A maker of car heater boxes needs a twin flap actuator: one unit, tested on the bench, that turns two air flaps independently to any angle and reports where they stand. Assembly workers must fit it by hand, without tools. It lives behind the dashboard, dry but dusty.

The heater box is fixed. In mm from flap A's drive axis, with heights from the back of the space:
- Flap B's parallel drive axis is at (−115.5, 3.5).
- The flaps carry toothed segments, 20° pressure angle, at heights 32 to 36 on A and 34 to 37 on B. A has module 1.3, its pitch line 21.45 from the axis, on the side at −53°. B has 1.4, 23.1 and −141°.
- Round sockets, 9.2 wide and 8 deep, open toward −y at (−166, 47.2, 18), (−59.3, 41.4, 28) and (66, 42.7, 28).
- Latching ledges are at (−90, −94, 26) and (34, −74, 29).

Each flap has its own harness plug, with 0.63 mm square contacts at 2.54 mm pitch, for a reversible 12 V supply and a 5 V sensor supply. The controller cuts off a blocked drive within 2 s.

The maker is a car-parts firm with presses, moulding, die casting, machining, plating and electronics lines, and the usual suppliers of magnets, springs, bearings, seals, sensors and motors.

| Need | Target or limit |
|---|---|
| Volume | 300,000 a year |
| Factory cost | 9 euros at most |
| Space | 270 × 180 × 45 mm |
| Mass | 320 g at most |
| Travel | A 135°, B 105° or more |
| Torque on each flap, 12 V | 0.35 Nm |
| Full travel at that torque | 8 s at most |
| Flap blocked, 12 V | nothing breaks, 0.5 A at most |
| Held without power | 0.15 Nm |
| Free play at the output | 4° at most |
| Signal over the travel | within 0.2 to 4.8 V |
| Supply, temperature | 8 to 16 V, −40 to +85 °C |
| Life | 100,000 full strokes |

---

### One carrier, two equal servos

The flap axes are 115.5 mm apart and move independently, so each needs its own drive. One large housing round both drives would fit the space, but it needs a seam round a body about 175 mm long, and one bad gear would scrap both drives. I make two identical servos and clip them to a carrier, the second turned by 64°. One set of tools then makes 600,000 servos a year, which the 9 euros call for.

For the carrier I weigh sheet steel against filled polypropylene. A 210 × 100 × 1 mm steel plate weighs 165 g. With two 42 g motors that leaves about 70 g for four shell halves, the gears and separate clips. The same area in 2 mm PP-GF30 weighs about 47 g, and the clips are moulded on.

### 415 to 1, and a flap that stays put

A flat-sided 280-size DC motor gives 3.2 mNm at 2,550 rpm. It lies on its side, 24.2 mm high. A spur pair here reduces about 3 or 4 to 1, so spur gears alone would need about three more pairs than a worm does. The train is a single-start worm on 35 teeth, then 8 on 23, then 8 on 33: 35 × 23/8 × 33/8 = 415.

The worm is about 40% efficient and the whole train about 30%. The output gives 3.2 mNm × 415 × 0.30 = 0.40 Nm at 2,550/415 = 6.1 rpm.

A two-start worm would waste less, but its 8.3° lead angle holds only if friction exceeds about 0.14, more than greased brass on PEEK is sure to give. One start gives 4.2° and holds above 0.07. If friction falls lower, the motor's detent holds: 0.15 Nm/415 = 0.36 mNm even with no friction, against 0.5 mNm or more as ordered.

### What a blocked flap does to the teeth

The motor stalls at 7.5 mNm, so a blocked output sees 7.5 mNm × 415 × 0.30 = 0.93 Nm. I size teeth, keys and seats for 0.9 Nm at 85 °C.

- **Output wheel:** 0.9 Nm/13.2 mm = 68 N on a tooth. With 5.7 mm of face, module 0.8 and a form factor of 0.3, that is 50 MPa. Hot acetal bears about 33 MPa, so the wheel is PA6-GF30.
- **Intermediate wheel:** its teeth are slimmer, to leave room for stout pinion teeth. I estimate 63 MPa, still to be tested, and choose PBT-GF30.
- **Worm wheel:** with about 13% lost at the output pair, its pinion carries 31 N, or 31/(4.6 × 0.7 × 0.3) = 32 MPa. Hot acetal would just bear that. But at 16 V and 85 °C the stall may reach 1.08 Nm, which puts 32 MPa × 1.08/0.9 = 38 MPa on the pinion. So wheel and pinion are unfilled PEEK, which bears over 60 MPa at 85 °C.

The worm's thrust is about 7.5 mNm × 35 × 0.40/7 mm = 15 N. One way the shaft's round tip bears on the shell wall. The other way its rear end bears on the motor's thrust plate.

### Shells that keep the gears in place

Base and cover are PBT-GF30 with 1.5 mm walls, parted on the motor's axis. Both halves pinch the motor by its ends and bushes, and four ribs wedge its flats. Two 2 mm hardened pins carry the worm wheel and intermediate wheel. They are pressed into hexagonal holes, 1.98 mm across flats, in both shells. The output wheel runs in a 5.1 mm bore below and a 12.2 mm bore above. The large one sits nearest the flap's sideways push of 42 N/cos 20° = 45 N.

Eight loops on the base snap over barbs on the cover. The barbs slope by 15°, so the sprung loops draw the seam shut.

### Knowing the angle after a power cut

Counting motor turns would lose the position when power fails. A potentiometer on the output axis would use only 152 of its 330 degrees. I put it beside the output and gear it 33 to 18. It then turns 279° over flap A's travel, which gives 28 mV per degree of flap. The sensor wheel's split shaft springs into the potentiometer's bore, so this joint has no play.

### Sectors that also set the travel

A 21.45 mm pitch radius at module 1.3 makes 33 teeth to the circle, and so does 23.1 mm at 1.4. The black sector has 15 teeth and swings 152°. The yellow one has 14, the last a tall timing tooth, and swings 120°. Both are acetal. Flap B's 3 mm segment puts 0.9 Nm/23.1 mm = 39 N on a tooth 4.5 mm tall and 2.4 mm thick at its root. I estimate 27 MPa if the tooth's full 6 mm width shares the load, but 53 MPa if only 3 mm does. Hot acetal bears about 33 MPa, so if teeth fail the blocked-flap test, the gaps between them must be made shallower. A lug under each meets two stops on the cover. The yellow lug is wider, so both servos use the same cover.

Each sector snaps onto a shaft with a 1° taper, which takes up play. Two keys carry the torque, and a third lets the sector on one way only.

### Clips instead of screws

Six screws a module would be 1.8 million a year. Instead, two ears of each servo slide under a hood and a bridge, and the third presses over a tapered post until two catches snap.

Three cross-ribbed prongs enter the heater box's sockets. They measure 9.0 mm across the corners and have shoulders 7.3 mm behind the tip. Hooks on two legs take the ledges.

### Tools for 300,000 a year

- **Carrier and shells:** injection moulded, with 0.7° of draft on walls and 3° where steel shuts on steel. Windows under the carrier's hoods and catches let the core form them without slides.
- **Gears and sectors:** injection moulded. Meshing spur teeth in the power train taper 0.5° in opposite directions, so their flanks stay parallel. The output wheel needs two slides for the notches under its keys. The worm wheel's teeth are straight, for a plain mould, which PEEK needs at about 180 °C.
- **Worm:** turned from brass bar, with a reamed bore.
- **Terminals:** stamped from brass strip and tinned.
- **Sensor board:** 1.6 mm FR4, held by three heat-staked pegs.

Motor, potentiometer and 2 × 20 mm pins are bought. The motor's winding, thrust plate and 18.2 mm shaft are to order, and the supplier must confirm them.

### Assembly from one side

1. Press the worm on the motor shaft, and solder the potentiometer to the board.
2. Press the pins into the base. Add the intermediate wheel, worm wheel, output wheel and sensor wheel, with the timing marks facing, and grease them.
3. Press in five terminals. Lay the board over them and stake it.
4. Press in the motor, and solder the terminals and two wires.
5. Snap on the cover, test the servo, and snap on the sector.
6. Tilt each servo under its hood and bridge, and press it home.

### Check against the brief

| Target | Verdict |
|---|---|
| Volume | every made piece has a high-volume process; mould cavities and line times to be worked out |
| Cost | not costed, which must be done before release; served by equal servos, snaps, a PP carrier and straight worm-wheel teeth; raised by PEEK worm wheels |
| Space | met: 244 × 162 × 39 mm |
| Mass | estimated at 275 g; to be weighed |
| Fitting by hand | prongs and hooks need no tool; force to be tested |
| Flap axes and segments | met: B's axis at (−115.5, 3.5) from A's; teeth span heights 31 to 37.5 and 31 to 37 mm |
| Plugs | contacts met: five 0.63 mm square pins at 2.54 mm pitch; housing to be agreed with the maker |
| Dust | not shown: 0.1 mm gap round the output shaft; needs a dust test |
| Travel | met: 152° and 120° |
| Torque | 0.40 Nm calculated at 12 V; cold grease and PEEK on brass to be tested |
| Time | 4.1 s calculated, about 6.3 s at 85 °C; to be tested cold |
| Blocked flap | current met: 0.33 A at 23 °C, about 0.44 A at −40 °C; strength to be tested |
| Holding | met by calculation: 0.36 mNm needed, 0.5 ordered |
| Free play | estimated at 3°; to be tested |
| Signal | met: 0.39 to 4.61 V for A, less for B |
| Supply and temperature | to be tested, above all the teeth with a flap blocked at 16 V and 85 °C; weak at both hot extremes |
| Life | to be tested; the potentiometer is rated for 1 million cycles |

The first two weak spots stay open; the others lie outside the brief:
- At 8 V and 85 °C the stall torque is only about 0.38 to 0.50 Nm, so a 0.35 Nm flap barely moves. I must ask the maker what it needs at 8 V; more torque takes a stronger motor and stronger teeth.
- Straight teeth touch the worm on a small patch, which may wear. If play passes 4° in the life test, the wheel needs helical teeth.
- The seam has only a dust lip and does not keep water out.
- The sectors cannot serve a flap that needs half a turn.

Before release, the teeth of every wheel and sector must survive a test with the flap blocked at 16 V and 85 °C. At 1.08 Nm the output wheel's teeth see about 50 MPa × 1.08/0.9 = 60 MPa, and the intermediate wheel's about 63 MPa × 1.08/0.9 = 76 MPa, where hot PBT-GF30 has little to spare. If it fails, that wheel needs a wider face or glass-filled PEEK.

design.py (build123d, millimetres) builds the pieces and their assembly, and ends with product, the parts list, where each made piece names the folder of its shop programs. Its other words: bodies: what moves as one, the first standing still; order: each copy with the way it comes from, and how far; show: about six seconds of the product at work; set: formed after fitting; part_of: the larger machine; yearly: how many are made in a year; spec: the ratings, loads, sizes and flows of such a product. Part 1 of 2:

FILE: design.py
"""Twin flap actuator module for a car heater box: two geared servos clipped to one carrier."""
from functools import cache
from math import acos, atan2, cos, degrees, pi, radians, sin, tan

from build123d import *


DRAFT, SHUT_OFF = 0.7, 3  # on walls, and where the mould's steel shuts on steel
PLAY, WIDE_PLAY = 0.1, 0.2  # running fits, on the diameter: on the ground axles, and where both faces are moulded
GAP, SLIP = 0.1, 0.15  # small allowances; fits that are pushed together once
CRUSH = 0.04  # by which ribs, seats and latches press on what they hold
RAMP = 15  # slope of the latches' holding faces, which draws them tight
ROOT_R = 0.5  # inside corners of mouldings

# Each servo is drawn about its output axis: x toward the socket, y toward the motor, z from the floor.
SERVOS = [((46, -13), 0), ((-69.5, -9.5), -64)]
PLACES = [Location(at, angle) for at, angle in SERVOS]
CENTRED = (Align.CENTER, Align.CENTER, Align.MIN)

# Shells
WALL = 1.5
LEFT, RIGHT, FRONT, CORNER_R, EDGE_R = -24.5, 34, -17.5, 6, 0.8
BOTTOM, SEAM, DECK = 2.5, 17, 24
HEEL_X, HEEL_Z = 28, 11  # bevel that lets the servo swing into its pocket
HUMP_Y, HUMP_R = 29, 13.8
BACK = HUMP_Y + HUMP_R
CROSS_X, CROSS_Z, CROSS_R, CROSS_ANGLE = -14.8, 22.5, 7, 5
LIP_W, LIP_H = 0.6, 0.8  # dust lip
EAR_A, EAR_B, EAR_C = (-39, 38.7), (-39.3, -12.5), (40.2, 38.7)
EAR_R, EAR_HOLE, EAR_TOP, WEB_TOP, RIB_TOP, EAR_RIB = 5.4, 4.5, 29, 25.6, 27.5, 1.1
EAR_WEBS = [[(-39, 43.6), (-39.3, 32.6), (-23, 21.3), (-20.5, 38), (-20.5, 43.6)],
            [(-39, -6.4), (-37, -17.3), (-19, -12.9), (-20.5, 6.2)],
            [(28.7, 44.2), (28.7, 35), (33, 31), (40, 33.6), (39, 44.2)]]
WEB_STEP_X, WEB_STEP = -24, 0.5
EAR_RIBS = [((-37, 43), (-20.6, 43)), ((-21.2, 43.4), (-21.2, 36)), ((-35, 36.8), (-23, 32.3)), ((-38.7, 33), (-23, 22.1)),
            ((-38.4, -6.8), (-20, 5.7)), ((-35, -11), (-19, -3.8)), ((-36.5, -16.5), (-18.5, -12.1)),
            ((28.8, 43.6), (39, 43.6)), ((29.4, 44), (29.4, 36))]
CLIPS = [Location(at, angle) for at, angle in [((-14.3, 45.2), 90), ((20, 45.2), 90), ((-25.5, 11.5), 180),
                                               ((-10.5, -18.5), 270), ((20.3, -18.5), 270), ((35, 25.3), 0)]]
LEDGE_W, LEDGE_TOP, GUIDE_W, GUIDE_H = 10.6, 23.5, 1.1, 1.4
LOOP_FOOT, LOOP_ROOT, BARB_Z = 11.5, 3.4, 21  # the barbs lie under the loops
SHELL_LOOP, SOCKET_LOOP = (7.4, 1.1, 3.2, 0.6), (5.2, 1.1, 2.2, 0.5)  # width and thickness of a loop, width and reach of its barb
LOOP_TOP, LOOP_R = 23, 1.5
SOCKET_Y, SOCKET_END, SOCKET_W, SOCKET_TOP, SOCKET_BOTTOM, FLANGE_W = 3, 51, 21.5, 20.5, 11.5, 28.5
CROWN_Y, CROWN_W, CROWN_TOP = 4, 13, 22.5
LATCH_X, LATCH_L, LATCH_W = 47.7, 3, 6  # window for the plug's latch
SOCKET_CLIPS = [Location((42.7, SOCKET_Y + side * 11.6), side * 90) for side in (1, -1)]
LOOPS = [(at, SHELL_LOOP) for at in CLIPS] + [(at, SOCKET_LOOP) for at in SOCKET_CLIPS]
DIMPLE_AT, DIMPLE_R, PANEL_AT, PANEL_L, PANEL_W = (19.5, 12), 4.5, (25, -10.5), 6, 3.2
PIP_D, PIP_H = 1.8, 0.3

# Motor, flat-sided 280 size
MOTOR_X, MOTOR_D, MOTOR_FLATS, MOTOR_L, SHAFT_D, SHAFT_L = -4.5, 24.2, 18.3, 30.5, 2, 18.2
FRONT_BUSH_D, FRONT_BUSH_L, REAR_BUSH_D, REAR_BUSH_L, SADDLE_T = 6.15, 1.7, 10, 2, 1.7
TAG_Y, TAG_W, TAG_L, TAG_T, KNURL_D = 8, 2, 4, 0.3, 2.04
CHEEK_X, CHEEK_T, CHEEK_L, TIP_SADDLE_X = (1, 20), 1.2, 3.6, -21.5

# Gear train, 35 x 23/8 x 33/8 = 415 to 1; worm lead angle 4.2 degrees
# Teeth and axles run in grease, which is not drawn
FINE, MEDIUM, COARSE = 0.4, 0.7, 0.8
WORM_WHEEL_TEETH, PINION_1_TEETH, MIDDLE_TEETH, PINION_2_TEETH, OUTPUT_TEETH = 35, 8, 23, 8, 33
SHIFT, STOUT_WORM, STOUT_1, STOUT_2 = 0.35, 0.15, 0.15, 0.1  # in modules; by so much the teeth of worm wheel and pinions are stouter, and their mates slimmer
BACKLASH, WORM_BACKLASH, TOOTH_ROOT_R = 0.1, 0.2, 0.38  # in modules
TOOTH_DRAFT = 0.5  # opposite ways in each mesh, so that the flanks lie parallel
WORM_D, WORM_L, WORM_HUB_D, WORM_HUB_L, WORM_BORE = 5.5, 8, 4.2, 0.8, 2
LEAD, WORM_TIP_R, WORM_ROOT_R = pi * FINE, WORM_D / 2 + FINE, WORM_D / 2 - 1.25 * FINE
RATIO = WORM_WHEEL_TEETH * MIDDLE_TEETH / PINION_1_TEETH * OUTPUT_TEETH / PINION_2_TEETH
AXLE_D, AXLE_L, AXLE_Z, AXLE_BOSS_D = 2, 20, 1.6, 4.6
GEAR_Z, GEAR_TOP, END_PLAY = 4.4, 18.6, 0.2
MIDDLE_H, PINION_1_H, WORM_WHEEL_H = 4.6, 5, 3.2
GEAR_HUB_D, NECK_D, WORM_WHEEL_RIM, MIDDLE_RIM = 5, 7.8, 10.2, 10.8
WHEEL_Z, WHEEL_H, WHEEL_WEB, WHEEL_RIM, WHEEL_HUB_D = 9.3, 5.7, 1.8, 19.6, 9
PIVOT_D, PIVOT_L, COLLAR_D, COLLAR_TOP, JOURNAL_D, CORE_D, LEAD_IN = 4.9, 4, 13.2, 19.8, 12, 6.4, 0.5
KEY_ANGLE = -24  # at delivery, in the middle of the travel
REACH_1, REACH_2 = MEDIUM * (PINION_1_TEETH + MIDDLE_TEETH) / 2, COARSE * (PINION_2_TEETH + OUTPUT_TEETH) / 2
WORM_WHEEL_AT = Vector(-14.5, HUMP_Y - (WORM_D + FINE * WORM_WHEEL_TEETH) / 2)
SPAN = WORM_WHEEL_AT.length
MIDDLE_ANGLE = degrees(atan2(WORM_WHEEL_AT.Y, WORM_WHEEL_AT.X) + acos((SPAN**2 + REACH_2**2 - REACH_1**2) / (2 * SPAN * REACH_2)))
MIDDLE_AT = Vector(REACH_2, 0).rotate(Axis.Z, MIDDLE_ANGLE)
WORM_X = WORM_WHEEL_AT.X - WORM_L / 2

# Sensor and terminals
# The output wheel turns a carbon potentiometer through 33/18: the longer travel takes 279 of its 330 degrees
SENSOR_TEETH, SENSOR_ANGLE, SENSOR_Z, SENSOR_H, SENSOR_RIM, SENSOR_HUB_D = 18, -15, 11.5, 3.5, 10.2, 5.6
SENSOR_AT = Vector(COARSE * (OUTPUT_TEETH + SENSOR_TEETH) / 2, 0).rotate(Axis.Z, SENSOR_ANGLE)
STUB_D, STUB_H, MARK_R = 2.5, 4, 0.6
FORK_W, FORK_SLOT = 2.5, 1  # the sensor wheel's shaft is split, and springs against the flat and the back of the D bore
POT_W, POT_L, POT_H, ROTOR_D, POT_BORE, POT_FLAT = 11, 12, 2.1, 6, 4, 3.5  # 12 mm position sensor with the 4 mm D bore
POT_LUGS, POT_LUG = [(-3.5, 6.5), (0, 6.5), (3.5, 6.5), (0, -6.5)], (1, 2, 0.2)  # ground, wiper, 5 V, anchor
BOARD_T, BOARD_HOLE, PEG_D, POST_D, HEAD_D, HEAD_H = 1.6, 4.6, 2, 3.8, 3.2, 0.6
BOARD = [(8.2, -15.4, 2), (29.6, -15.4, 2), (29.6, 15.5, 1), (8.2, 15.5, 2)]
PEGS = [(10.8, -12.8), (27.2, -12.8), (15, 12)]
LEAD_HOLES, LEAD_HOLE_D = [(23.7, 13.2), (27.5, 13.2)], 0.9  # for the wires to the motor's near and far tags
PIN, PIN_PITCH = 0.63, 2.54  # the 0.63 square, 2.54 pitch automotive contact system
PIN_Z = SEAM - PIN
PINS = {n: SOCKET_Y + (n - 3.5) * PIN_PITCH for n in (1, 2, 3, 4, 6)}  # ground, signal, 5 V, motor, motor
PIN_L, PIN_BEND, TAIL_X, TAIL_H, TAIL_HOLE, SHOULDER_L, SHOULDER_W, POINT_L, POINT = 11, 0.6, 27.5, 3.6, 1.3, 2, 1.9, 0.6, 0.15
PIN_X = RIGHT - WALL - SHOULDER_L / 2

# Sectors
SECTOR_TEETH = 33  # to the full circle
HUB_Z, HUB_R, SPIGOT_H, PLUG_T, SECTOR_BOTTOM, SECTOR_WEB, SECTOR_TOP = 24.3, 7.5, 4.4, 1.3, 31, 2.4, 39
BORE, KEY_W, KEYWAY_R, KEY_R = 9, 3.5, 6.3, 5.7
INDEX_W, INDEX_R, TAPER = 2.4, 5.6, 1  # a third key lets the sector on one way only, and the taper takes up all play
FINGER_W, FINGER_T, FINGER_BARB, KEY_NOTCH_H = 2.8, 1, 0.45, 1.5  # two fingers of the hub snap under the keys
GATE_W, GATE_H = 3, 0.6  # recess that keeps the gate's stub off the hub's seat
SWINGS = (76, 60)  # to each side, as far as the teeth reach: 14 pitches of the black sector, 11 of the yellow
LUG_R, LUG_Z, STOP_ANGLE, STOP_ARC, STOP_TOP = (12.5, 14.5), 24.8, 95, 38, 28.5  # a lug under each sector meets two stops on the cover
PAD_AT, PAD_D = (-9, -9.4), 6  # round pad in the black sector's dish

# Carrier; corners are (x, y) or (x, y, radius)
SHEET, PLATE_Z, RIM_TOP, RIM_T, POCKET_TOP, POCKET_T = 2, 14, 19, 1.5, 18.5, 1.7
PLATE = [(-65.5, 50.3, 4), (-112, 29, 14), (-117.5, 1.5, 25), (-92.3, -50.5, 3), (-85, -54, 8), (-79, -62), (-64.5, -62),
         (-8.5, -35.3, 33), (20, -51.5, 24), (97.3, -51.5, 25), (97.3, 50.3, 22)]
POCKET = [(-38, 50.2, 20), (-38, -25.7, 21), (38, -25.7, 8.5), (38, 50.2, 10)]
NOTCH_Y, NOTCH_END = (-17, 20), 48.5
FLOOR_WINDOW = [(-14.8, 48.8), (-14.8, 25), (-17.3, 22), (-17.3, 3), (-14.8, 0), (-14.8, -24.3),
                (33, -24.3, 5), (36.5, -12), (36.5, 48.8, 8)]
SIDE_WINDOWS = [(-23, -30.2, 5.6, 5.2), (20.3, -31.5, 5.8, 7.6)]
NOTCH_RIBS = [((42, -13.8), (42, -9.8)), ((47.5, -13.8), (47.5, -9.8))]
ROOF_X, ROOF_TOP = -40.6, 31.3
HOOD = [(ROOF_X, 46.4), (-48.6, 46.4, 7), (-48.6, 34.5, 2), (ROOF_X, 28.3)]
HOOD_ROOM = [(-39.9, 45), (-46.9, 45, 5.5), (-46.9, 35.2, 1.5), (-39.9, 29.8)]
HOOD_WALL = ((-42, 45.5), (-36.3, 45.5))
BRIDGE = [(-46.7, -20.8), (-36.3, -20.8), (-36.3, -18.3), (ROOF_X, -18.3), (ROOF_X, -2.2), (-42.2, -2.2), (-44.3, -4), (-44.3, -18.3), (-46.7, -18.3)]
BRIDGE_ROOM = (-45.1, -39.9, -18.9, -5.4)
GUSSETS = [((-42.6, -3.8), (-48.4, 1.7)), ((-43.5, -5), (-51, -11.3))]
SEAT_X, SEAT_L, SEAT_R, POST_TOP = (-39.5, -37), 12.5, 3.2, 31
HOOD_PIP = (-54.6, 46.9)
CATCH_ANGLES, CATCH_W, CATCH_T, CATCH_BARB, CATCH_TOP = (70, -37), 4.2, 1.6, 0.7, 32
PRONG_R, PRONG_NOSE, PRONG_WING, FIN_T, FIN_H, NECK_START = 4.4, 7.3, 7.6, 2.4, 3.2, 15
PRONGS = [(-120, 41.5, 18, 27), (-13.3, 35.7, 28, 15), (112, 37, 28, 28.6)]  # x and y of the tip, height, length
BARREL_R, BARREL_Y, MARK_D, CARRIER_TOP = 5.7, (8.8, 21.2), 4, 34
PRONG_WINDOW = [(-24, 21), (-3.6, 21), (-3.6, 32), (-5, 32), (-6.5, 39.8, 6.5), (-20.8, 39.8, 6.5), (-22.4, 31.3), (-24, 31.3)]
ARM_X, ARM_Y = (96.2, 107.8), (8.2, 28)
CHANNEL = [(-78.5, -60.8), (-75.6, -68, 10), (-74.8, -77, 12), (-69, -86, 12), (-59, -93), (-56, -90.5), (-44.3, -104.6), (-42.5, -103.2), (-63.8, -60.3)]
CHANNEL_ROOM = [(-76, -62.6), (-74, -67.7, 10), (-73.2, -76.5, 10.5), (-67.9, -84.9, 10.5),
                (-59.2, -91), (-55.8, -88.2, 1), (-45.8, -100, 1), (-64.6, -62.2)]  # its tip is rounded for the mould's steel
CHANNEL_TOP, CHANNEL_RAMP = 28, ((-85, -53.5), (-77.5, -61.5))
CHANNEL_KEEL = Plane((0, -78, 0), z_dir=(0, 0.45, 1))  # the channel's floor rises toward its tip
CHANNEL_HOOK = [(-44.5, -102.5), (-43.4, -105.8), (-46.3, -108.8, 0.6), (-44.8, -110.3, 0.6), (-41.3, -107, 2), (-40.5, -102)]
TIE_TAB = [(-68.6, -86), (-74.4, -92.9), (-66.8, -101.2), (-58.8, -92.2)]
TIE_SLOT = [(-67.3, -89.9), (-69.8, -93.4), (-71, -94.7), (-69.8, -96), (-67.6, -94.4), (-66.2, -95.8), (-63.5, -92.7)]
CHANNEL_FOOT = [(-56.2, -89.6), (-58.8, -93.6), (-56, -97.3), (-60.2, -100.4), (-53.4, -108.9), (-49.1, -105.5), (-47.5, -106.5), (-45, -102.5)]
CHANNEL_LIP = ((-59.5, -100), (-52.9, -108.2))
LEG = [(63.8, -50), (64.3, -74.5), (81.8, -84.5), (91.7, -43)]
LEG_RIBS = [((64.7, -50.5), (65.3, -75)), ((71.3, -50.5), (70.5, -78)), ((81, -49), (76.3, -81.5)), ((90.4, -44), (81, -84))]
UNDER_RIBS, UNDER_RIB_H = [((67, -39), (67, -75)), ((72.5, -39), (72, -78)), ((78, -38.5), (77, -81))], (8, 1)  # tie the leg to the pocket
LEG_RIB_TOP, FOOT_PLACE, FOOT_L, FOOT_TOP, HOOK_L, HOOK_H = (18.5, 25), Location((62.4, -72.6), -30.5), 23.4, 31, 6, 4
FOOT = [(0, 0), (0, -6), (4, -6), (4.5, -10.5, 4), (19.5, -10.5), (19.5, -6), (20.2, -6), (20.2, 0)]
FOOT_LIP = ((8, -9.7), (19.3, -9.7))
EDGE_TAB = [(15.7, -48), (13.3, -55.3, 2), (22, -58.3, 2), (24.6, -50.5)]
LUG_PAIRS = [Location(at, angle) for at, angle in [((-99, 34.8), 115), ((-13.5, -40.8), 272), ((53, -51.3), 270), ((91.3, -45), -17), ((85, -70.5), -15)]]
HARNESS_PITCH, HARNESS_W, HARNESS_L, HARNESS_TOP = 7.8, 3.1, 6.5, 18


def outline(corners):
    """A face through the corners, rounded where they give a radius."""
    with BuildSketch() as s:
        Polygon(*[c[:2] for c in corners], align=None)
        for x, y, r in (c for c in corners if len(c) > 2):
            fillet(s.vertices().sort_by_distance((x, y))[0], r)
    return s.face()


def oblong(x0, x1, y0, y1):
    return outline([(x0, y0), (x1, y0), (x1, y1), (x0, y1)])


def strip(width, x0, x1, y=SOCKET_Y):
    """A rectangle along x, centred on y."""
    return oblong(x0, x1, y - width / 2, y + width / 2)


def disc(d, at=(0, 0)):
    return Pos(*at) * Face(Wire.make_circle(d / 2))


def inset(face, by):
    return Face(face.outer_wire().offset_2d(-by, kind=Kind.INTERSECTION))


def arc_face(radii, start, end):
    """Part of a ring, between two angles."""
    with BuildSketch() as s:
        Circle(radii[1])
        Circle(radii[0], mode=Mode.SUBTRACT)
        Polygon((0, 0), *[Vector(2 * radii[1], 0).rotate(Axis.Z, a) for a in (start, end)], align=None, mode=Mode.INTERSECT)
    return s.face()


def prism(face, z0, z1, angle=DRAFT, edge=0):
    """The face raised or sunk from z0 to z1, narrowing by the draft; the far edge may be rounded."""
    way = (0, 0, 1 if z1 > z0 else -1)
    with BuildPart() as p:
        extrude(Pos(0, 0, z0) * face, abs(z1 - z0), dir=way)
        if angle:
            draft([f for f in p.faces() if abs(f.normal_at().Z) < 0.5], Plane((0, 0, z0), z_dir=way), angle)
        if edge:
            fillet(p.edges().filter_by_position(Axis.Z, z1 - 0.01, z1 + 0.01), edge)
    return p.part


def rib(a, b, width, z0, top_a, top_b=None):
    """A drafted rib from a to b; its top slopes if the two heights differ."""
    run, top_b = Vector(b) - Vector(a), top_b or top_a
    with BuildPart() as p:
        add(prism(oblong(0, run.length, -width / 2, width / 2), z0, max(top_a, top_b)))
        if top_a != top_b:
            split(bisect_by=Plane((0, 0, top_a), z_dir=(top_a - top_b, 0, run.length)), keep=Keep.BOTTOM)
    return Location(a, degrees(atan2(run.Y, run.X))) * p.part


def slab(corners, y0, y1):
    """A side view in x and z, drawn out from y0 to y1."""
    with BuildPart() as p:
        extrude(Plane.XZ.offset(-y0) * outline(corners), y1 - y0, dir=(0, 1, 0))
    return p.part


def barrel(r, x0, x1, y=HUMP_Y, z=SEAM):
    """A cylinder along x."""
    return Solid.make_cylinder(r, x1 - x0, Plane((x0, y, z), x_dir=(0, 0, -1), z_dir=(1, 0, 0)))


def lean(height, angle=DRAFT):
    """How far a drafted face moves over this height."""
    return height * tan(radians(angle))


def tooth(m, z, shift, root, tip, stout=0):
    """One tooth on +x, 20 degrees pressure angle; its flanks are arcs through the involute."""
    alpha = radians(20)
    base = m * z / 2 * cos(alpha)

    def flank(r, side):
        roll = acos(min(base / r, 1))
        half = (pi / 2 + 2 * shift * tan(alpha) + stout - BACKLASH / 2) / z + tan(alpha) - alpha - tan(roll) + roll
        return Vector(r * cos(half), side * r * sin(half))

    start = max(base, root + m / 2)
    with BuildSketch() as s:
        with BuildLine():
            for side in (1, -1):
                ThreePointArc(*[flank(r, side) for r in (start, (start + tip) / 2, tip)])
            Line(flank(tip, 1), flank(tip, -1))
            Polyline(flank(start, 1), *[flank(start, side) * (root - 0.5) / start for side in (1, -1)], flank(start, -1))
        make_face()
    return s.face()


def gear(m, z, shift=0, stout=0):
    root, tip = m * (z / 2 + shift - 1.25), m * (z / 2 + shift + 1)
    with BuildSketch() as s:
        Circle(root)
        with PolarLocations(0, z):
            add(tooth(m, z, shift, root, tip, stout))
        fillet(s.vertices().filter_by(lambda v: Vector(v).length < root + 0.01), TOOTH_ROOT_R * m)
    return s.face()


def drafted_gear(m, z, shift, stout, z0, z1):
    """Teeth that narrow from z0 to z1, and have their thickness half way."""
    return prism(gear(m, z, shift, stout + lean(abs(z1 - z0), TOOTH_DRAFT) / m), z0, z1, TOOTH_DRAFT)


def keyed(d, key_w, key_r, index_w=0):
    with BuildSketch() as s:
        Circle(d / 2)
        Rectangle(2 * key_r, key_w)
        if index_w:
            Rectangle(index_w, INDEX_R, align=(Align.CENTER, Align.MIN))
    return s.face()


# ---- Carrier

@cache
def pocket_room():
    """A servo's pocket with the notch for its socket."""
    notch = [(POCKET[2][0], NOTCH_Y[0]), (NOTCH_END + 5, NOTCH_Y[0]), (NOTCH_END + 5, NOTCH_Y[1]), (POCKET[3][0], NOTCH_Y[1])]
    with BuildPart() as p:
        add(prism(outline(POCKET[:3] + notch + POCKET[3:]), DECK, SHEET, edge=ROOT_R))
        for a, b in NOTCH_RIBS:
            add(rib(a, b, WALL, SHEET - 1, SHEET + 3), mode=Mode.SUBTRACT)
    return p.part


def channel(corners, top, floor):
    with BuildPart() as p:
        add(prism(outline(corners), top, floor))
        split(bisect_by=CHANNEL_KEEL.offset(floor))
    return p.part


def channel_room():
    return channel(CHANNEL_ROOM, CHANNEL_TOP, SHEET)

@cache
def carrier_cores():
    """What is open from below: under hoods, bridges, catches, posts, the middle prong's stand and the lugs."""
    under, foot = EAR_TOP - CRUSH, lean(EAR_TOP - PLATE_Z, SHUT_OFF)
    with BuildPart() as window:
        half = CATCH_W / 2 + GAP + foot
        add(prism(oblong(EAR_R - CATCH_BARB - GAP - foot, EAR_R + 0.4 + foot, -half, half), PLATE_Z, CATCH_TOP, SHUT_OFF))
        split(bisect_by=Plane((EAR_R - lean(EAR_TOP - DECK), 0, under), z_dir=(lean(1, RAMP), 0, 1)), keep=Keep.BOTTOM)
    seat = [prism(outline(HOOD_ROOM), PLATE_Z, under, SHUT_OFF), prism(oblong(*BRIDGE_ROOM), PLATE_Z, under, SHUT_OFF),
            prism(disc(2.2, (EAR_C[0] + 0.6, EAR_C[1])), PLATE_Z, DECK - 1.5), *[Location(EAR_C, a) * window.part for a in CATCH_ANGLES]]
    x, _, z, _ = PRONGS[1]
    with BuildPart() as stand:
        add(prism(oblong(x - BARREL_R + SHEET, x + BARREL_R - SHEET, BARREL_Y[0] + SHEET, BARREL_Y[1] - SHEET), PLATE_Z, z + 3.5))
        chamfer(stand.edges().group_by(Axis.Z)[-1].filter_by(Axis.Y), 2)
    throat = [prism(oblong(1.3, HARNESS_L - SHEET, y - 2, y + 2), PLATE_Z, HARNESS_TOP - SHEET, SHUT_OFF) for y in (-HARNESS_PITCH / 2, HARNESS_PITCH / 2)]
    return [at * c for at in PLACES for c in seat] + [stand.part] + [at * c for at in LUG_PAIRS for c in throat]


def seats():
    """One servo's hood, bridge, rests and catches; a bead on each rest and the taper of the post hold the ears without play."""
    with BuildPart() as catch:
        inner, outer, foot = EAR_R - CATCH_BARB, EAR_R + 0.4 + CATCH_T, lean(EAR_TOP - PLATE_Z - 1, SHUT_OFF)
        add(prism(oblong(inner - foot, outer + foot, -CATCH_W / 2 - foot, CATCH_W / 2 + foot), PLATE_Z + 1, CATCH_TOP, SHUT_OFF))
        split(bisect_by=Plane((inner, 0, EAR_TOP + 0.6), z_dir=(-2, 0, 1)), keep=Keep.BOTTOM)
    with BuildPart() as p:
        add(prism(outline(HOOD), PLATE_Z, ROOF_TOP))
        add(rib(*HOOD_WALL, SHEET, PLATE_Z, ROOF_TOP))
        add(prism(outline(BRIDGE), PLATE_Z + 1, ROOF_TOP))
        for a, b in GUSSETS:
            add(rib(a, b, SHEET, PLATE_Z + 1, ROOF_TOP, PLATE_Z + SHEET + 1))
        for (_, y), side in ((EAR_A, 1), (EAR_B, -1)):
            add(prism(oblong(*SEAT_X, y - SEAT_L / 2, y + SEAT_L / 2), PLATE_Z + 1, DECK))
            add(rib(*[(SEAT_X[0] + 0.7, y + side * r) for r in (EAR_R - CRUSH, EAR_R + 1.5)], 1, DECK, DECK + 2))
        add(prism(disc(2 * SEAT_R, EAR_C), PLATE_Z + 1, DECK))
        add(prism(disc(EAR_HOLE + CRUSH, EAR_C), DECK, POST_TOP, SHUT_OFF))
        chamfer(p.edges().filter_by_position(Axis.Z, POST_TOP, POST_TOP).filter_by(GeomType.CIRCLE), 0.6)
        with Locations(*[Location(EAR_C, a) for a in CATCH_ANGLES]):
            add(catch.part)
    return p.part


def prong_face(index):
    """The blade of a prong: a round nose, then a shoulder on the right, and on both sides of the middle one."""
    x, y, _, length = PRONGS[index]
    nose = [(PRONG_R, -PRONG_NOSE), (PRONG_R, 0, PRONG_R - 0.1), (-PRONG_R, 0, PRONG_R - 0.1)]
    shoulder = [(PRONG_WING, -PRONG_NOSE - 4), (PRONG_WING, -PRONG_NOSE)]
    back = [[(-PRONG_R, -length), (PRONG_WING - 0.5, -length), (PRONG_WING + 2, -NECK_START - 1), (PRONG_WING, -NECK_START)],
            [(-PRONG_R, -PRONG_NOSE), (-PRONG_WING, -PRONG_NOSE), (-PRONG_WING, -PRONG_NOSE - 4), (-BARREL_R + 0.5, -length), (BARREL_R - 0.5, -length)],
            [(-PRONG_R, -length), (PRONG_R + 0.7, -length), (PRONG_R + 0.7, -18)]][index]
    return Pos(x, y) * outline(back + shoulder + nose)


def prong(index):
    x, y, z, length = PRONGS[index]
    fin = oblong(x - FIN_T / 2, x + FIN_T / 2, y - length, y - 0.2)
    with BuildPart() as p:
        add(prism(fin, z, z + SHEET / 2 + FIN_H))
        add(prism(fin, z, z - SHEET / 2 - FIN_H + 0.4))
        fillet(p.edges().filter_by(Axis.X).filter_by(lambda e: e.center().Y > y - 1 and abs(e.center().Z - z) > 1), FIN_H - 0.4)
        add(prism(prong_face(index), z - SHEET / 2, z + SHEET / 2, 0))
        if index == 0:  # the left prong's neck is doubled from below
            add(prism(prong_face(0) & oblong(x, 0, y - length, y - NECK_START), z - SHEET / 2, z - 1.5 * SHEET))
    return p.part


def arm_corners():
    """Side view of the arm that rises from the rim to the right prong."""
    z = PRONGS[2][2]
    return [(ARM_X[0], PLATE_Z + SHEET), (ARM_X[0] + 2.2, PLATE_Z + SHEET), (ARM_X[1] + 1, z - SHEET / 2), (ARM_X[1] + 1, z + SHEET / 2), (ARM_X[1], z + SHEET / 2), (ARM_X[0], RIM_TOP)]


def foot_hook_face():
    return FOOT_PLACE * oblong(FOOT_L - 2.4, FOOT_L - 0.2, -HOOK_L, -1)


def harness_lugs():
    # Two arches for a harness tie; the tongue between them is a plain bar
    with BuildPart() as p:
        with GridLocations(0, HARNESS_PITCH, 1, 2):
            add(prism(oblong(-RIM_T + GAP, HARNESS_L, -HARNESS_W / 2, HARNESS_W / 2), PLATE_Z, HARNESS_TOP))
        fillet(p.edges().group_by(Axis.Z)[-1].group_by(Axis.X)[-1], 3)
        add(prism(oblong(HARNESS_L - 1.8, HARNESS_L - 0.4, -HARNESS_PITCH / 2, HARNESS_PITCH / 2), PLATE_Z, PLATE_Z + 1.2, 0))
    return p.part


def make_carrier():
    top = PLATE_Z + SHEET
    with BuildPart() as p:
        add(prism(outline(PLATE), PLATE_Z, RIM_TOP))
        # left prong, ribbed leg, edge tab and harness lugs
        add(prong(0))
        for corners in (LEG, EDGE_TAB):
            add(prism(outline(corners), PLATE_Z, top, 0))
        for a, b in LEG_RIBS:
            add(rib(a, b, WALL, top - 1, *LEG_RIB_TOP))
        for a, b in UNDER_RIBS:
            add(rib(a, b, WALL, PLATE_Z, *[PLATE_Z + h for h in UNDER_RIB_H]).mirror(Plane.XY.offset(PLATE_Z)))
        with Locations(*LUG_PAIRS):
            add(harness_lugs())
        add(prism(inset(outline(PLATE), RIM_T), LEG_RIB_TOP[1], top, edge=ROOT_R), mode=Mode.SUBTRACT)
        with Locations(FOOT_PLACE):
            add(prism(outline(FOOT), PLATE_Z, top, 0))
            add(prism(oblong(-0.2, FOOT_L, -SHEET, 0.2), PLATE_Z, FOOT_TOP))
            add(rib((1, -1), (1, -5.8), WALL, top - 1, FOOT_TOP, top + 1))
            add(rib(*FOOT_LIP, 1.2, top - 1, top + 2))
        add(prism(foot_hook_face(), FOOT_TOP - HOOK_H, FOOT_TOP, 0))
        # channel leg
        add(prism(outline(CHANNEL), PLATE_Z, CHANNEL_TOP))
        add(channel(CHANNEL, PLATE_Z, 0))
        add(rib(*CHANNEL_RAMP, WALL, top - 1, RIM_TOP, CHANNEL_TOP))
        add(prism(outline(CHANNEL_HOOK), CHANNEL_TOP - HOOK_H, CHANNEL_TOP, 0))
        for corners in (TIE_TAB, CHANNEL_FOOT):
            add(prism(outline(corners), PLATE_Z, top, 0))
        add(rib(*CHANNEL_LIP, 1.2, top - 1, top + 2))
        add([channel_room(), prism(outline(TIE_SLOT), PLATE_Z, top, 0)], mode=Mode.SUBTRACT)
        # pockets and seats
        wall = inset(outline(POCKET), -POCKET_T)
        notch = oblong(RIGHT, NOTCH_END, NOTCH_Y[0] - POCKET_T, NOTCH_Y[1] + POCKET_T)
        with Locations(*PLACES):
            add([prism(wall, PLATE_Z, POCKET_TOP), prism(wall, PLATE_Z, 0, edge=WALL)])
            add([prism(notch, PLATE_Z, top + 1), prism(notch, PLATE_Z, 0)])
            add(seats())
            add(pocket_room(), mode=Mode.SUBTRACT)
            add(prism(outline(FLOOR_WINDOW), 0, SHEET, 0), mode=Mode.SUBTRACT)
        for x, y, length, width in SIDE_WINDOWS:
            with Locations(PLACES[1] * Pos(x, y)):
                add(slab([(-length / 2, PLATE_Z), (length / 2, PLATE_Z), (length / 2, top), (-length / 2 - 2.5, top), (-length / 2, top - 1.2)], -width / 2, width / 2), mode=Mode.SUBTRACT)
        add(prism(disc(PIP_D, HOOD_PIP), ROOF_TOP, ROOF_TOP + PIP_H, 0))
        # prongs
        x, _, z, _ = PRONGS[1]
        add(prism(outline(PRONG_WINDOW), PLATE_Z, top, 0), mode=Mode.SUBTRACT)
        with BuildPart() as stand:
            add(prism(oblong(x - BARREL_R, x + BARREL_R, *BARREL_Y), PLATE_Z, CARRIER_TOP - 0.3))
            fillet(stand.edges().group_by(Axis.Z)[-1].filter_by(Axis.Y), BARREL_R - 0.6)
        add(prism(disc(MARK_D, (x, sum(BARREL_Y) / 2)), CARRIER_TOP - 1.5, CARRIER_TOP, 0))
        add(slab(arm_corners(), *ARM_Y))
        add([prong(1), prong(2)])
        add(carrier_cores(), mode=Mode.SUBTRACT)
    return p.part


# ---- Servo shells

def shell_face(by=0):
    """The shells' outline at the seam, drawn in by this much."""
    return outline([(LEFT + by, FRONT + by, CORNER_R - by), (RIGHT - by, FRONT + by, CORNER_R - by), (RIGHT - by, BACK - by), (LEFT + by, BACK - by)])


def cover_form(by):
    """Deck, motor hump and cross hump, drawn in by this much."""
    with BuildPart() as hump:
        add(barrel(HUMP_R - by, LEFT - 1, RIGHT + 1))
        add(prism(oblong(LEFT + by, RIGHT - by, 0, BACK + 1), SEAM, ROOF_TOP), mode=Mode.INTERSECT)
        if not by:
            fillet(hump.edges().filter_by(GeomType.ELLIPSE), EDGE_R)
    with BuildPart() as cross:
        add(barrel(CROSS_R - by, FRONT + 1.6 + by, HUMP_Y - 2, 0, CROSS_Z))
        fillet(cross.edges().filter_by(GeomType.CIRCLE).sort_by(Axis.X)[0], 3 - by)
        split(bisect_by=Plane.XY.offset(CROSS_Z - 0.1))
    with BuildPart() as p:
        add(prism(shell_face(by) & oblong(LEFT, RIGHT, FRONT, HUMP_Y), SEAM, DECK - by))
        if not by:
            fillet(p.edges().group_by(Axis.Z)[-1].filter_by(lambda e: e.center().Y < HUMP_Y - 1), EDGE_R)
        add(hump.part)
        add(Location((CROSS_X, 0), 90 + CROSS_ANGLE) * cross.part)
    return p.part


def saddles(z0, z1):
    # Two walls pinch the motor by its ends and bushes; a third steadies the shaft's tip, which bears on the shell's wall
    pinch = CRUSH + lean(abs(z0 - SEAM) - MOTOR_D / 2 + EDGE_R)
    walls = [(MOTOR_X + pinch - SADDLE_T, 5.2, FRONT_BUSH_D - CRUSH), (MOTOR_X + MOTOR_L - pinch, TAG_Y - TAG_W / 2 - 0.4, REAR_BUSH_D - CRUSH),
             (TIP_SADDLE_X, 2.6, SHAFT_D + WIDE_PLAY)]
    with BuildPart() as p:
        for x, half, d in walls:
            add(prism(oblong(x, x + SADDLE_T, HUMP_Y - half, HUMP_Y + half), z0, z1))
            add(barrel(d / 2, x - 1, x + 3), mode=Mode.SUBTRACT)
    return p.part


def cheeks():
    # Four ribs wedge the can's flats and take the motor's torque
    edge = SEAM - (MOTOR_D**2 - MOTOR_FLATS**2) ** 0.5 / 2
    inner = MOTOR_FLATS / 2 - CRUSH - lean(edge - BOTTOM)
    return [rib((x, HUMP_Y + side * inner), (x, HUMP_Y + side * (inner + CHEEK_L)), CHEEK_T, BOTTOM, SEAM) for x in CHEEK_X for side in (1, -1)]


def axle_seat(z0, z1):
    # A hexagonal hole grips the axle on six flats, which yield where a round bore would split
    with BuildSketch() as s:
        RegularPolygon((AXLE_D - CRUSH / 2) / 2, 6, major_radius=False)
    return prism(s.face(), z0, z1, 0)


def lip(clear=0):
    with BuildSketch() as s:
        add(shell_face(WALL - LIP_W - clear))
        add(shell_face(WALL + clear), mode=Mode.SUBTRACT)
        add(strip(SOCKET_W - 2 * clear, 0, SOCKET_END), mode=Mode.SUBTRACT)
    return prism(s.face(), SEAM, SEAM + LIP_H + clear, 0)


@cache
def cover_room():
    # The inside of the cover, less its bosses and saddles
    with BuildPart() as p:
        add([cover_form(WALL), lip(SLIP)])
        add(prism(strip(SOCKET_W - 2 * WALL, RIGHT, SOCKET_END + 1), SEAM, SOCKET_TOP - WALL))
        add(prism(strip(CROWN_W - 2 * WALL, RIGHT, SOCKET_END + 1, CROWN_Y), SEAM, CROWN_TOP - WALL))
        add(saddles(ROOF_TOP, SEAM), mode=Mode.SUBTRACT)
        add(prism(disc(JOURNAL_D + 3.2), DECK, COLLAR_TOP + END_PLAY), mode=Mode.SUBTRACT)
        add(prism(disc(JOURNAL_D + WIDE_PLAY), COLLAR_TOP, DECK, 0))
        with Locations(WORM_WHEEL_AT, MIDDLE_AT):
            add(prism(disc(AXLE_BOSS_D), ROOF_TOP, GEAR_TOP + END_PLAY), mode=Mode.SUBTRACT)
            add(axle_seat(GEAR_TOP, AXLE_Z + AXLE_L + END_PLAY))
            add(prism(disc(AXLE_D + 1.6), GEAR_TOP, GEAR_TOP + 1, 45))
            add(prism(disc(AXLE_D - 0.5), AXLE_Z + AXLE_L, CROSS_Z + CROSS_R - 2.7))
        with Locations(*CLIPS[:2]):
            add(prism(oblong(-2.7, -1.3, -LEDGE_W / 2 + WALL, LEDGE_W / 2 - WALL), SEAM, LEDGE_TOP - WALL))
    return p.part


def barb(size, back=0.5):
    """A barb with its lead-in below; its top slopes, so that the sprung loop draws the seam shut. x points outward."""
    _, _, width, reach = size
    high = BARB_Z + CRUSH + lean(lean(BARB_Z - LOOP_FOOT), RAMP)
    return slab([(-back, SEAM), (0, SEAM), (reach, BARB_Z - 0.6), (reach, high - lean(reach, RAMP)), (0, high), (-back, high)], -width / 2, width / 2)


def ledge():
    """A shell clip's ledge with its two guides and its barb."""
    with BuildPart() as p:
        add(prism(oblong(-7, 0, -LEDGE_W / 2, LEDGE_W / 2), SEAM, LEDGE_TOP))
        with GridLocations(0, LEDGE_W - GUIDE_W, 1, 2):
            add(prism(oblong(-1, GUIDE_H, -GUIDE_W / 2, GUIDE_W / 2), SEAM, LEDGE_TOP))
        add(barb(SHELL_LOOP))
    return p.part


def flange(z):
    """One half's flange of the socket, from the seam to z, with notches for the two loops."""
    half = SOCKET_LOOP[0] / 2 + (0.6 if z > SEAM else 1.6)
    with BuildPart() as p:
        add(prism(strip(FLANGE_W, RIGHT - 1, SOCKET_END), SEAM, z))
        with Locations(*SOCKET_CLIPS):
            add(prism(oblong(-2, 4, -half, half), SEAM, z, -DRAFT if z > SEAM else SHUT_OFF), mode=Mode.SUBTRACT)
    return p.part


def latch_window():
    return prism(strip(LATCH_W, LATCH_X - LATCH_L / 2, LATCH_X + LATCH_L / 2, CROWN_Y), SOCKET_BOTTOM, CROWN_TOP, 0)

def make_cover():
    with BuildPart() as p:
        add(cover_form(0))
        # ears
        for corners in EAR_WEBS:
            add(prism(outline(corners), DECK, WEB_TOP, 0))
            add(prism(outline(corners) & oblong(LEFT - 0.2, RIGHT + 0.2, FRONT, BACK + 3), DECK, SEAM))
        add(prism(outline(EAR_WEBS[1]) & oblong(WEB_STEP_X, 0, FRONT, BACK), WEB_TOP, WEB_TOP + WEB_STEP, 0))
        add([rib(a, b, EAR_RIB, WEB_TOP - 0.5, RIB_TOP) for a, b in EAR_RIBS])
        with Locations(EAR_A, EAR_B, EAR_C):
            add(prism(disc(2 * EAR_R), DECK, EAR_TOP))
            add(prism(disc(EAR_HOLE), DECK, EAR_TOP, -DRAFT), mode=Mode.SUBTRACT)
        with Locations(*CLIPS):
            add(ledge())
        # roof of the socket
        add(flange(SEAM + WALL))
        add(prism(strip(SOCKET_W, RIGHT - 1, SOCKET_END), SEAM, SOCKET_TOP))
        add(prism(strip(CROWN_W, RIGHT - 1, SOCKET_END, CROWN_Y), SEAM, CROWN_TOP))
        with Locations(*SOCKET_CLIPS):
            add(barb(SOCKET_LOOP, back=2))
        add(latch_window(), mode=Mode.SUBTRACT)
        # round dimple with its pip, label panel, and the sector's stops
        with BuildSketch(Plane.XY.offset(DECK)):
            add(disc(2 * DIMPLE_R, DIMPLE_AT))
            with Locations(PANEL_AT):
                Rectangle(PANEL_L, PANEL_W)
        extrude(amount=-PIP_H, mode=Mode.SUBTRACT)
        add(prism(disc(PIP_D, DIMPLE_AT), DECK - PIP_H, DECK, 0))
        add([prism(arc_face(LUG_R, start, start + STOP_ARC), DECK, STOP_TOP) for start in (STOP_ANGLE, -STOP_ANGLE - STOP_ARC)])
        add(cover_room(), mode=Mode.SUBTRACT)
    return p.part


def base_form(by):
    with BuildPart() as p:
        add(prism(shell_face(by), SEAM, BOTTOM + by, edge=ROOT_R + WALL - by))
        heel = Plane((HEEL_X, 0, BOTTOM), z_dir=(BOTTOM - HEEL_Z, 0, RIGHT - HEEL_X))
        split(bisect_by=heel.offset(by))
    return p.part


@cache
def base_room():
    # The inside of the base, less its bosses, saddles, cheeks and comb
    comb = PIN_X - SHOULDER_L / 2  # the terminals' shoulders stand tight between it and the wall
    with BuildPart() as p:
        add(base_form(WALL))
        add(prism(strip(SOCKET_W - 2 * WALL, RIGHT, SOCKET_END + 1), SEAM, SOCKET_BOTTOM + WALL))
        add([saddles(BOTTOM, SEAM), *cheeks()], mode=Mode.SUBTRACT)
        add(prism(strip(SOCKET_W - 4, comb - WALL, comb), SEAM, BOTTOM, -DRAFT), mode=Mode.SUBTRACT)
        add([prism(strip(PIN - CRUSH, comb - 2, RIGHT + 0.5, y), PIN_Z, SEAM, -SHUT_OFF) for y in PINS.values()])
        add(prism(disc(PIVOT_D + 3.5), BOTTOM, WHEEL_Z), mode=Mode.SUBTRACT)
        add(prism(disc(PIVOT_D + WIDE_PLAY), BOTTOM + WALL, WHEEL_Z + 1, 0))
        with Locations(WORM_WHEEL_AT, MIDDLE_AT):
            add(prism(disc(AXLE_BOSS_D), BOTTOM, GEAR_Z), mode=Mode.SUBTRACT)
            add(axle_seat(AXLE_Z, GEAR_Z + 1))
        with Locations(SENSOR_AT):
            add([prism(disc(POST_D), BOTTOM, SENSOR_Z), prism(disc(STUB_D), SENSOR_Z, SENSOR_Z + STUB_H, 0, ROOT_R)], mode=Mode.SUBTRACT)
        with Locations(*PEGS):
            add(prism(disc(POST_D), BOTTOM, SEAM), mode=Mode.SUBTRACT)
    return p.part


def loop_window(size, back=LOOP_ROOT + 1):
    _, thick, width, _ = size
    half = width / 2 + 0.2 + lean(BARB_Z - LOOP_FOOT, SHUT_OFF)
    return prism(oblong(-back, thick + 0.6, -half, half), LOOP_FOOT, BARB_Z, SHUT_OFF)


def loop(size):
    """A clip's loop on its two feet; x points outward."""
    width, thick, _, _ = size
    half = width / 2 + lean(LOOP_TOP - LOOP_FOOT, SHUT_OFF)
    with BuildPart() as p:
        add(prism(oblong(0, thick, -half - 1, half + 1), LOOP_FOOT, LOOP_TOP))
        add(prism(oblong(-LOOP_ROOT, thick, -half - 1, half + 1), LOOP_FOOT, LOOP_FOOT + WALL))
        add(prism(oblong(-LOOP_ROOT - 1, thick + 1, -half, half), LOOP_FOOT, LOOP_TOP, SHUT_OFF), mode=Mode.INTERSECT)
        fillet(p.edges().group_by(Axis.Z)[-1].filter_by(Axis.X), LOOP_R)
        add(loop_window(size), mode=Mode.SUBTRACT)
    return p.part


def make_base(staked=True):
    with BuildPart() as p:
        add(base_form(0))
        with Locations(WORM_WHEEL_AT, MIDDLE_AT):  # studs round the axles' feet
            add(prism(disc(AXLE_BOSS_D), BOTTOM, AXLE_Z - 1))
        add([prism(strip(SOCKET_W, RIGHT - 1, SOCKET_END), SEAM, SOCKET_BOTTOM), flange(SEAM - WALL)])
        add([at * loop(size) for at, size in LOOPS])
        add([base_room(), latch_window()], mode=Mode.SUBTRACT)
        add(lip())
        with Locations(*PEGS):  # heat-staked over the board
            top = SEAM + BOARD_T
            add(prism(disc(PEG_D), SEAM, top, 0))
            add(prism(disc(HEAD_D), top, top + HEAD_H, 0) if staked else prism(disc(PEG_D), top, top + HEAD_H * (HEAD_D / PEG_D) ** 2, 0, ROOT_R))
    return p.part


# ---- Gears

def worm_groove(r):
    """Width of the worm's groove at this radius."""
    return LEAD / 2 + (WORM_BACKLASH + STOUT_WORM) * FINE + 2 * (r - WORM_D / 2) * tan(radians(20))


def make_worm():
    # Single start, right hand, module 0.4; the hub faces away from the motor
    top, root = WORM_TIP_R, WORM_ROOT_R
    half = [worm_groove(r) / 2 for r in (root, top + 0.1)]
    with BuildPart() as groove:
        with BuildSketch(Plane.XZ):
            Polygon((root, -half[0]), (top + 0.1, -half[1]), (top + 0.1, half[1]), (root, half[0]), align=None)
        sweep(path=Edge.make_helix(LEAD, LEAD, WORM_D / 2), is_frenet=True)
    with BuildPart() as p:
        Cylinder(top, WORM_L, rotation=(0, 0, 90), align=CENTRED)
        for turn in range(-1, round(WORM_L / LEAD) + 1):
            add(Pos(0, 0, turn * LEAD) * groove.part, mode=Mode.SUBTRACT)
        add(prism(disc(WORM_HUB_D), 0, -WORM_HUB_L, 0))
        Cylinder(WORM_BORE / 2, 3 * WORM_L, mode=Mode.SUBTRACT)
    return p.part


def make_worm_wheel():
    # Worm wheel above its pinion
    top = GEAR_TOP - GEAR_Z
    wheel = top - WORM_WHEEL_H
    with BuildPart() as p:
        add(prism(gear(FINE, WORM_WHEEL_TEETH, 0, STOUT_WORM), wheel, top, 0))
        add(Pos(0, 0, top) * Rot(180, 0, 0) * recess(WORM_WHEEL_RIM, GEAR_HUB_D, WORM_WHEEL_H), mode=Mode.SUBTRACT)
        add(prism(disc(NECK_D), wheel, PINION_1_H))
        add(drafted_gear(MEDIUM, PINION_1_TEETH, SHIFT, STOUT_1, PINION_1_H, 0))
        Cylinder((AXLE_D + PLAY) / 2, top, align=CENTRED, mode=Mode.SUBTRACT)
    return p.part


def recess(rim_d, hub_d, height):
    """The hollow between a wheel's rim and its hub, which leaves a web of one wall."""
    with BuildPart() as p:
        add(prism(disc(rim_d), 0, height - WALL))
        add(prism(disc(hub_d), height, 0), mode=Mode.SUBTRACT)
        fillet(p.edges().group_by(Axis.Z)[-1], ROOT_R)
    return p.part


def make_middle_wheel():
    # Intermediate wheel under its pinion
    with BuildPart() as p:
        add(drafted_gear(MEDIUM, MIDDLE_TEETH, -SHIFT, -STOUT_1, 0, MIDDLE_H))
        add(recess(MIDDLE_RIM, GEAR_HUB_D, MIDDLE_H), mode=Mode.SUBTRACT)
        add(drafted_gear(COARSE, PINION_2_TEETH, SHIFT, STOUT_2, MIDDLE_H, WHEEL_Z + WHEEL_H - GEAR_Z))
        add(prism(disc(AXLE_BOSS_D), MIDDLE_H, GEAR_TOP - GEAR_Z))
        Cylinder((AXLE_D + PLAY) / 2, GEAR_TOP - GEAR_Z, align=CENTRED, mode=Mode.SUBTRACT)
    return p.part


def d_face():
    """The potentiometer's bore; its flat faces the three lugs in the middle of the track."""
    return Rot(0, 0, 90) * (disc(POT_BORE) & oblong(-POT_BORE, POT_FLAT - POT_BORE / 2, -POT_BORE, POT_BORE))


def timing_mark(r, angle, z):
    return prism(disc(2 * MARK_R, Vector(r, 0).rotate(Axis.Z, angle)), z, z - PIP_H, 0)


def make_sensor_wheel():
    # Runs on a stub of the base and turns the potentiometer; its mark faces the output wheel's
    timed, shoulder, top = Rot(0, 0, -SENSOR_TURN), SEAM - END_PLAY - SENSOR_Z, SEAM + BOARD_T + POT_H - SENSOR_Z
    shaft = timed * (inset(d_face(), -CRUSH / 2) & oblong(-FORK_W / 2, FORK_W / 2, -POT_BORE, POT_BORE))
    slot = timed * strip(FORK_SLOT, -POT_BORE, POT_BORE, (POT_FLAT - POT_BORE) / 2)
    with BuildPart() as p:
        add(prism(gear(COARSE, SENSOR_TEETH, SHIFT), 0, SENSOR_H, 0))
        add(recess(SENSOR_RIM, SENSOR_HUB_D, SENSOR_H), mode=Mode.SUBTRACT)
        add(prism(disc(SENSOR_HUB_D), SENSOR_H, shoulder))
        add([prism(shaft, shoulder, top, 0), prism(shaft, top, top + 1, 20)])
        add(prism(slot, shoulder, top + 1, -DRAFT), mode=Mode.SUBTRACT)
        add(timing_mark(SENSOR_RIM / 2 + MARK_R, SENSOR_ANGLE + 180 - SENSOR_TURN, SENSOR_H), mode=Mode.SUBTRACT)
        Cylinder((STUB_D + WIDE_PLAY) / 2, STUB_H + END_PLAY, align=CENTRED, mode=Mode.SUBTRACT)
    return p.part


def key_notch(reach=JOURNAL_D):
    """The notch at the root of the key on +x, in the output wheel's own heights."""
    return prism(strip(KEY_W, KEY_R - FINGER_BARB - SLIP, reach, 0), HUB_Z - WHEEL_Z, HUB_Z - WHEEL_Z + KEY_NOTCH_H, 0)


def output_mark():
    return timing_mark(WHEEL_RIM / 2 + MARK_R, SENSOR_ANGLE - KEY_ANGLE, WHEEL_H)


def make_output_wheel():
    # Output wheel with its keyed, tapered shaft and its timing mark
    shoulder = HUB_Z - WHEEL_Z
    with BuildPart() as p:
        add(drafted_gear(COARSE, OUTPUT_TEETH, -SHIFT, -STOUT_2, WHEEL_H, 0))
        add(prism(disc(WHEEL_RIM), 0, WHEEL_H - WHEEL_WEB, edge=ROOT_R), mode=Mode.SUBTRACT)
        add(output_mark(), mode=Mode.SUBTRACT)
        add(prism(disc(WHEEL_HUB_D), WHEEL_H, 0))
        add(prism(disc(PIVOT_D), 0, -PIVOT_L, 0, ROOT_R))
        add(prism(disc(COLLAR_D), WHEEL_H, COLLAR_TOP - WHEEL_Z))
        add(prism(disc(JOURNAL_D), COLLAR_TOP - WHEEL_Z, shoulder, 0))
        chamfer(p.edges().group_by(Axis.Z)[-1], 0.25)
        add(prism(keyed(BORE, KEY_W + CRUSH / 2, KEY_R, INDEX_W), shoulder, shoulder + SPIGOT_H - END_PLAY, TAPER))
        chamfer(p.edges().group_by(Axis.Z)[-1], LEAD_IN)
        with PolarLocations(0, 2):
            add(key_notch(), mode=Mode.SUBTRACT)
        add(prism(disc(CORE_D), shoulder + SPIGOT_H, WHEEL_WEB), mode=Mode.SUBTRACT)
        add(prism(disc(PIVOT_D - 2 * WALL), -PIVOT_L, 0), mode=Mode.SUBTRACT)
    return p.part


def sector_bore():
    """The bore above the shaft's end, and the keyways down to the fingers' barbs."""
    with BuildPart() as p:
        catch = HUB_Z + KEY_NOTCH_H - GAP
        add(prism(keyed(BORE, KEY_W, KEYWAY_R), catch, SECTOR_BOTTOM + SECTOR_WEB, -DRAFT))
        add(prism(oblong(FINGER_BARB - KEY_R, KEY_R - FINGER_BARB, -BORE, BORE), catch, HUB_Z + SPIGOT_H, SHUT_OFF), mode=Mode.SUBTRACT)
    return p.part


def finger():
    barb, catch = KEY_R - FINGER_BARB, HUB_Z + KEY_NOTCH_H - GAP
    with BuildPart() as p:
        add(slab([(KEYWAY_R, SECTOR_BOTTOM), (KEYWAY_R, catch), (barb, catch), (barb, catch - 0.3), (KEY_R + 0.2, HUB_Z + GAP),
                  (HUB_R, HUB_Z + GAP), (HUB_R, SECTOR_BOTTOM)], -FINGER_W, FINGER_W))
        add(prism(strip(FINGER_W, 0, KEYWAY_R + FINGER_T + GAP, 0), SECTOR_BOTTOM, HUB_Z), mode=Mode.INTERSECT)
    return p.part


def sector(rim_r, rim_t, module, tip_r, teeth, first, teeth_top, swing):
    """A dished sector with its keyways along x; the teeth run anticlockwise from the first."""
    web_top, plug = SECTOR_BOTTOM + SECTOR_WEB, HUB_Z + SPIGOT_H
    with BuildPart() as p:
        add(prism(disc(2 * rim_r), SECTOR_BOTTOM, SECTOR_TOP))
        add(prism(disc(2 * (rim_r - rim_t)), SECTOR_TOP, web_top), mode=Mode.SUBTRACT)
        fillet(p.edges().group_by(Axis.Z)[-1], 0.4)
        fillet(p.edges().filter_by_position(Axis.Z, web_top, web_top), 0.6)
        with PolarLocations(0, teeth, first, teeth * 360 / SECTOR_TEETH):
            add(prism(tooth(module, SECTOR_TEETH, 0, rim_r, tip_r), SECTOR_BOTTOM, teeth_top, 0))
        # stop lug, hub and fingers
        add(prism(arc_face(LUG_R, swing - STOP_ANGLE - KEY_ANGLE, STOP_ANGLE - swing - KEY_ANGLE), SECTOR_BOTTOM, LUG_Z))
        add(prism(disc(2 * HUB_R) & oblong(GAP - KEY_R, KEY_R - GAP, -BORE, BORE), SECTOR_BOTTOM, HUB_Z))
        add(prism(oblong(-GATE_W / 2, GATE_W / 2, -BORE, 0), HUB_Z, HUB_Z + GATE_H, 0), mode=Mode.SUBTRACT)
        add(prism(keyed(BORE, KEY_W, KEYWAY_R, INDEX_W), HUB_Z, plug, TAPER), mode=Mode.SUBTRACT)
        with PolarLocations(0, 2):
            add(finger())
        add(sector_bore(), mode=Mode.SUBTRACT)
        add(prism(disc(BORE + 0.2), plug, plug + PLUG_T, 0))
    return p.part


def make_black_sector():
    with BuildPart() as p:
        add(sector(rim_r=19.2, rim_t=1.3, module=1.3, tip_r=23, teeth=15, first=-105.5, teeth_top=37.5, swing=SWINGS[0]))
        add(prism(disc(PAD_D, PAD_AT), SECTOR_BOTTOM, SECTOR_BOTTOM + SECTOR_WEB + 0.2, 0))
    return p.part


def make_yellow_sector():
    rim_r, module, tip_r, teeth, first, pitch = 20, 1.4, 24.5, 13, -113, 360 / SECTOR_TEETH
    with BuildPart() as p:
        add(sector(rim_r, 2.2, module, tip_r, teeth, first, teeth_top=37, swing=SWINGS[1]))
        # the tall timing tooth, and the low block in the last gap
        last = first + teeth * pitch
        with PolarLocations(0, 1, last):
            add(prism(outline([(rim_r - 1, -1.9), (tip_r + 1.3, -0.7, 0.5), (tip_r + 1.3, 0.7, 0.5), (rim_r - 1, 1.9)]), SECTOR_BOTTOM, SECTOR_TOP - 0.5))
        add(prism(arc_face((rim_r - 1, tip_r - 0.2), last - 2 * pitch, last - pitch), SECTOR_BOTTOM, SECTOR_BOTTOM + SECTOR_WEB, 0))
    return p.part
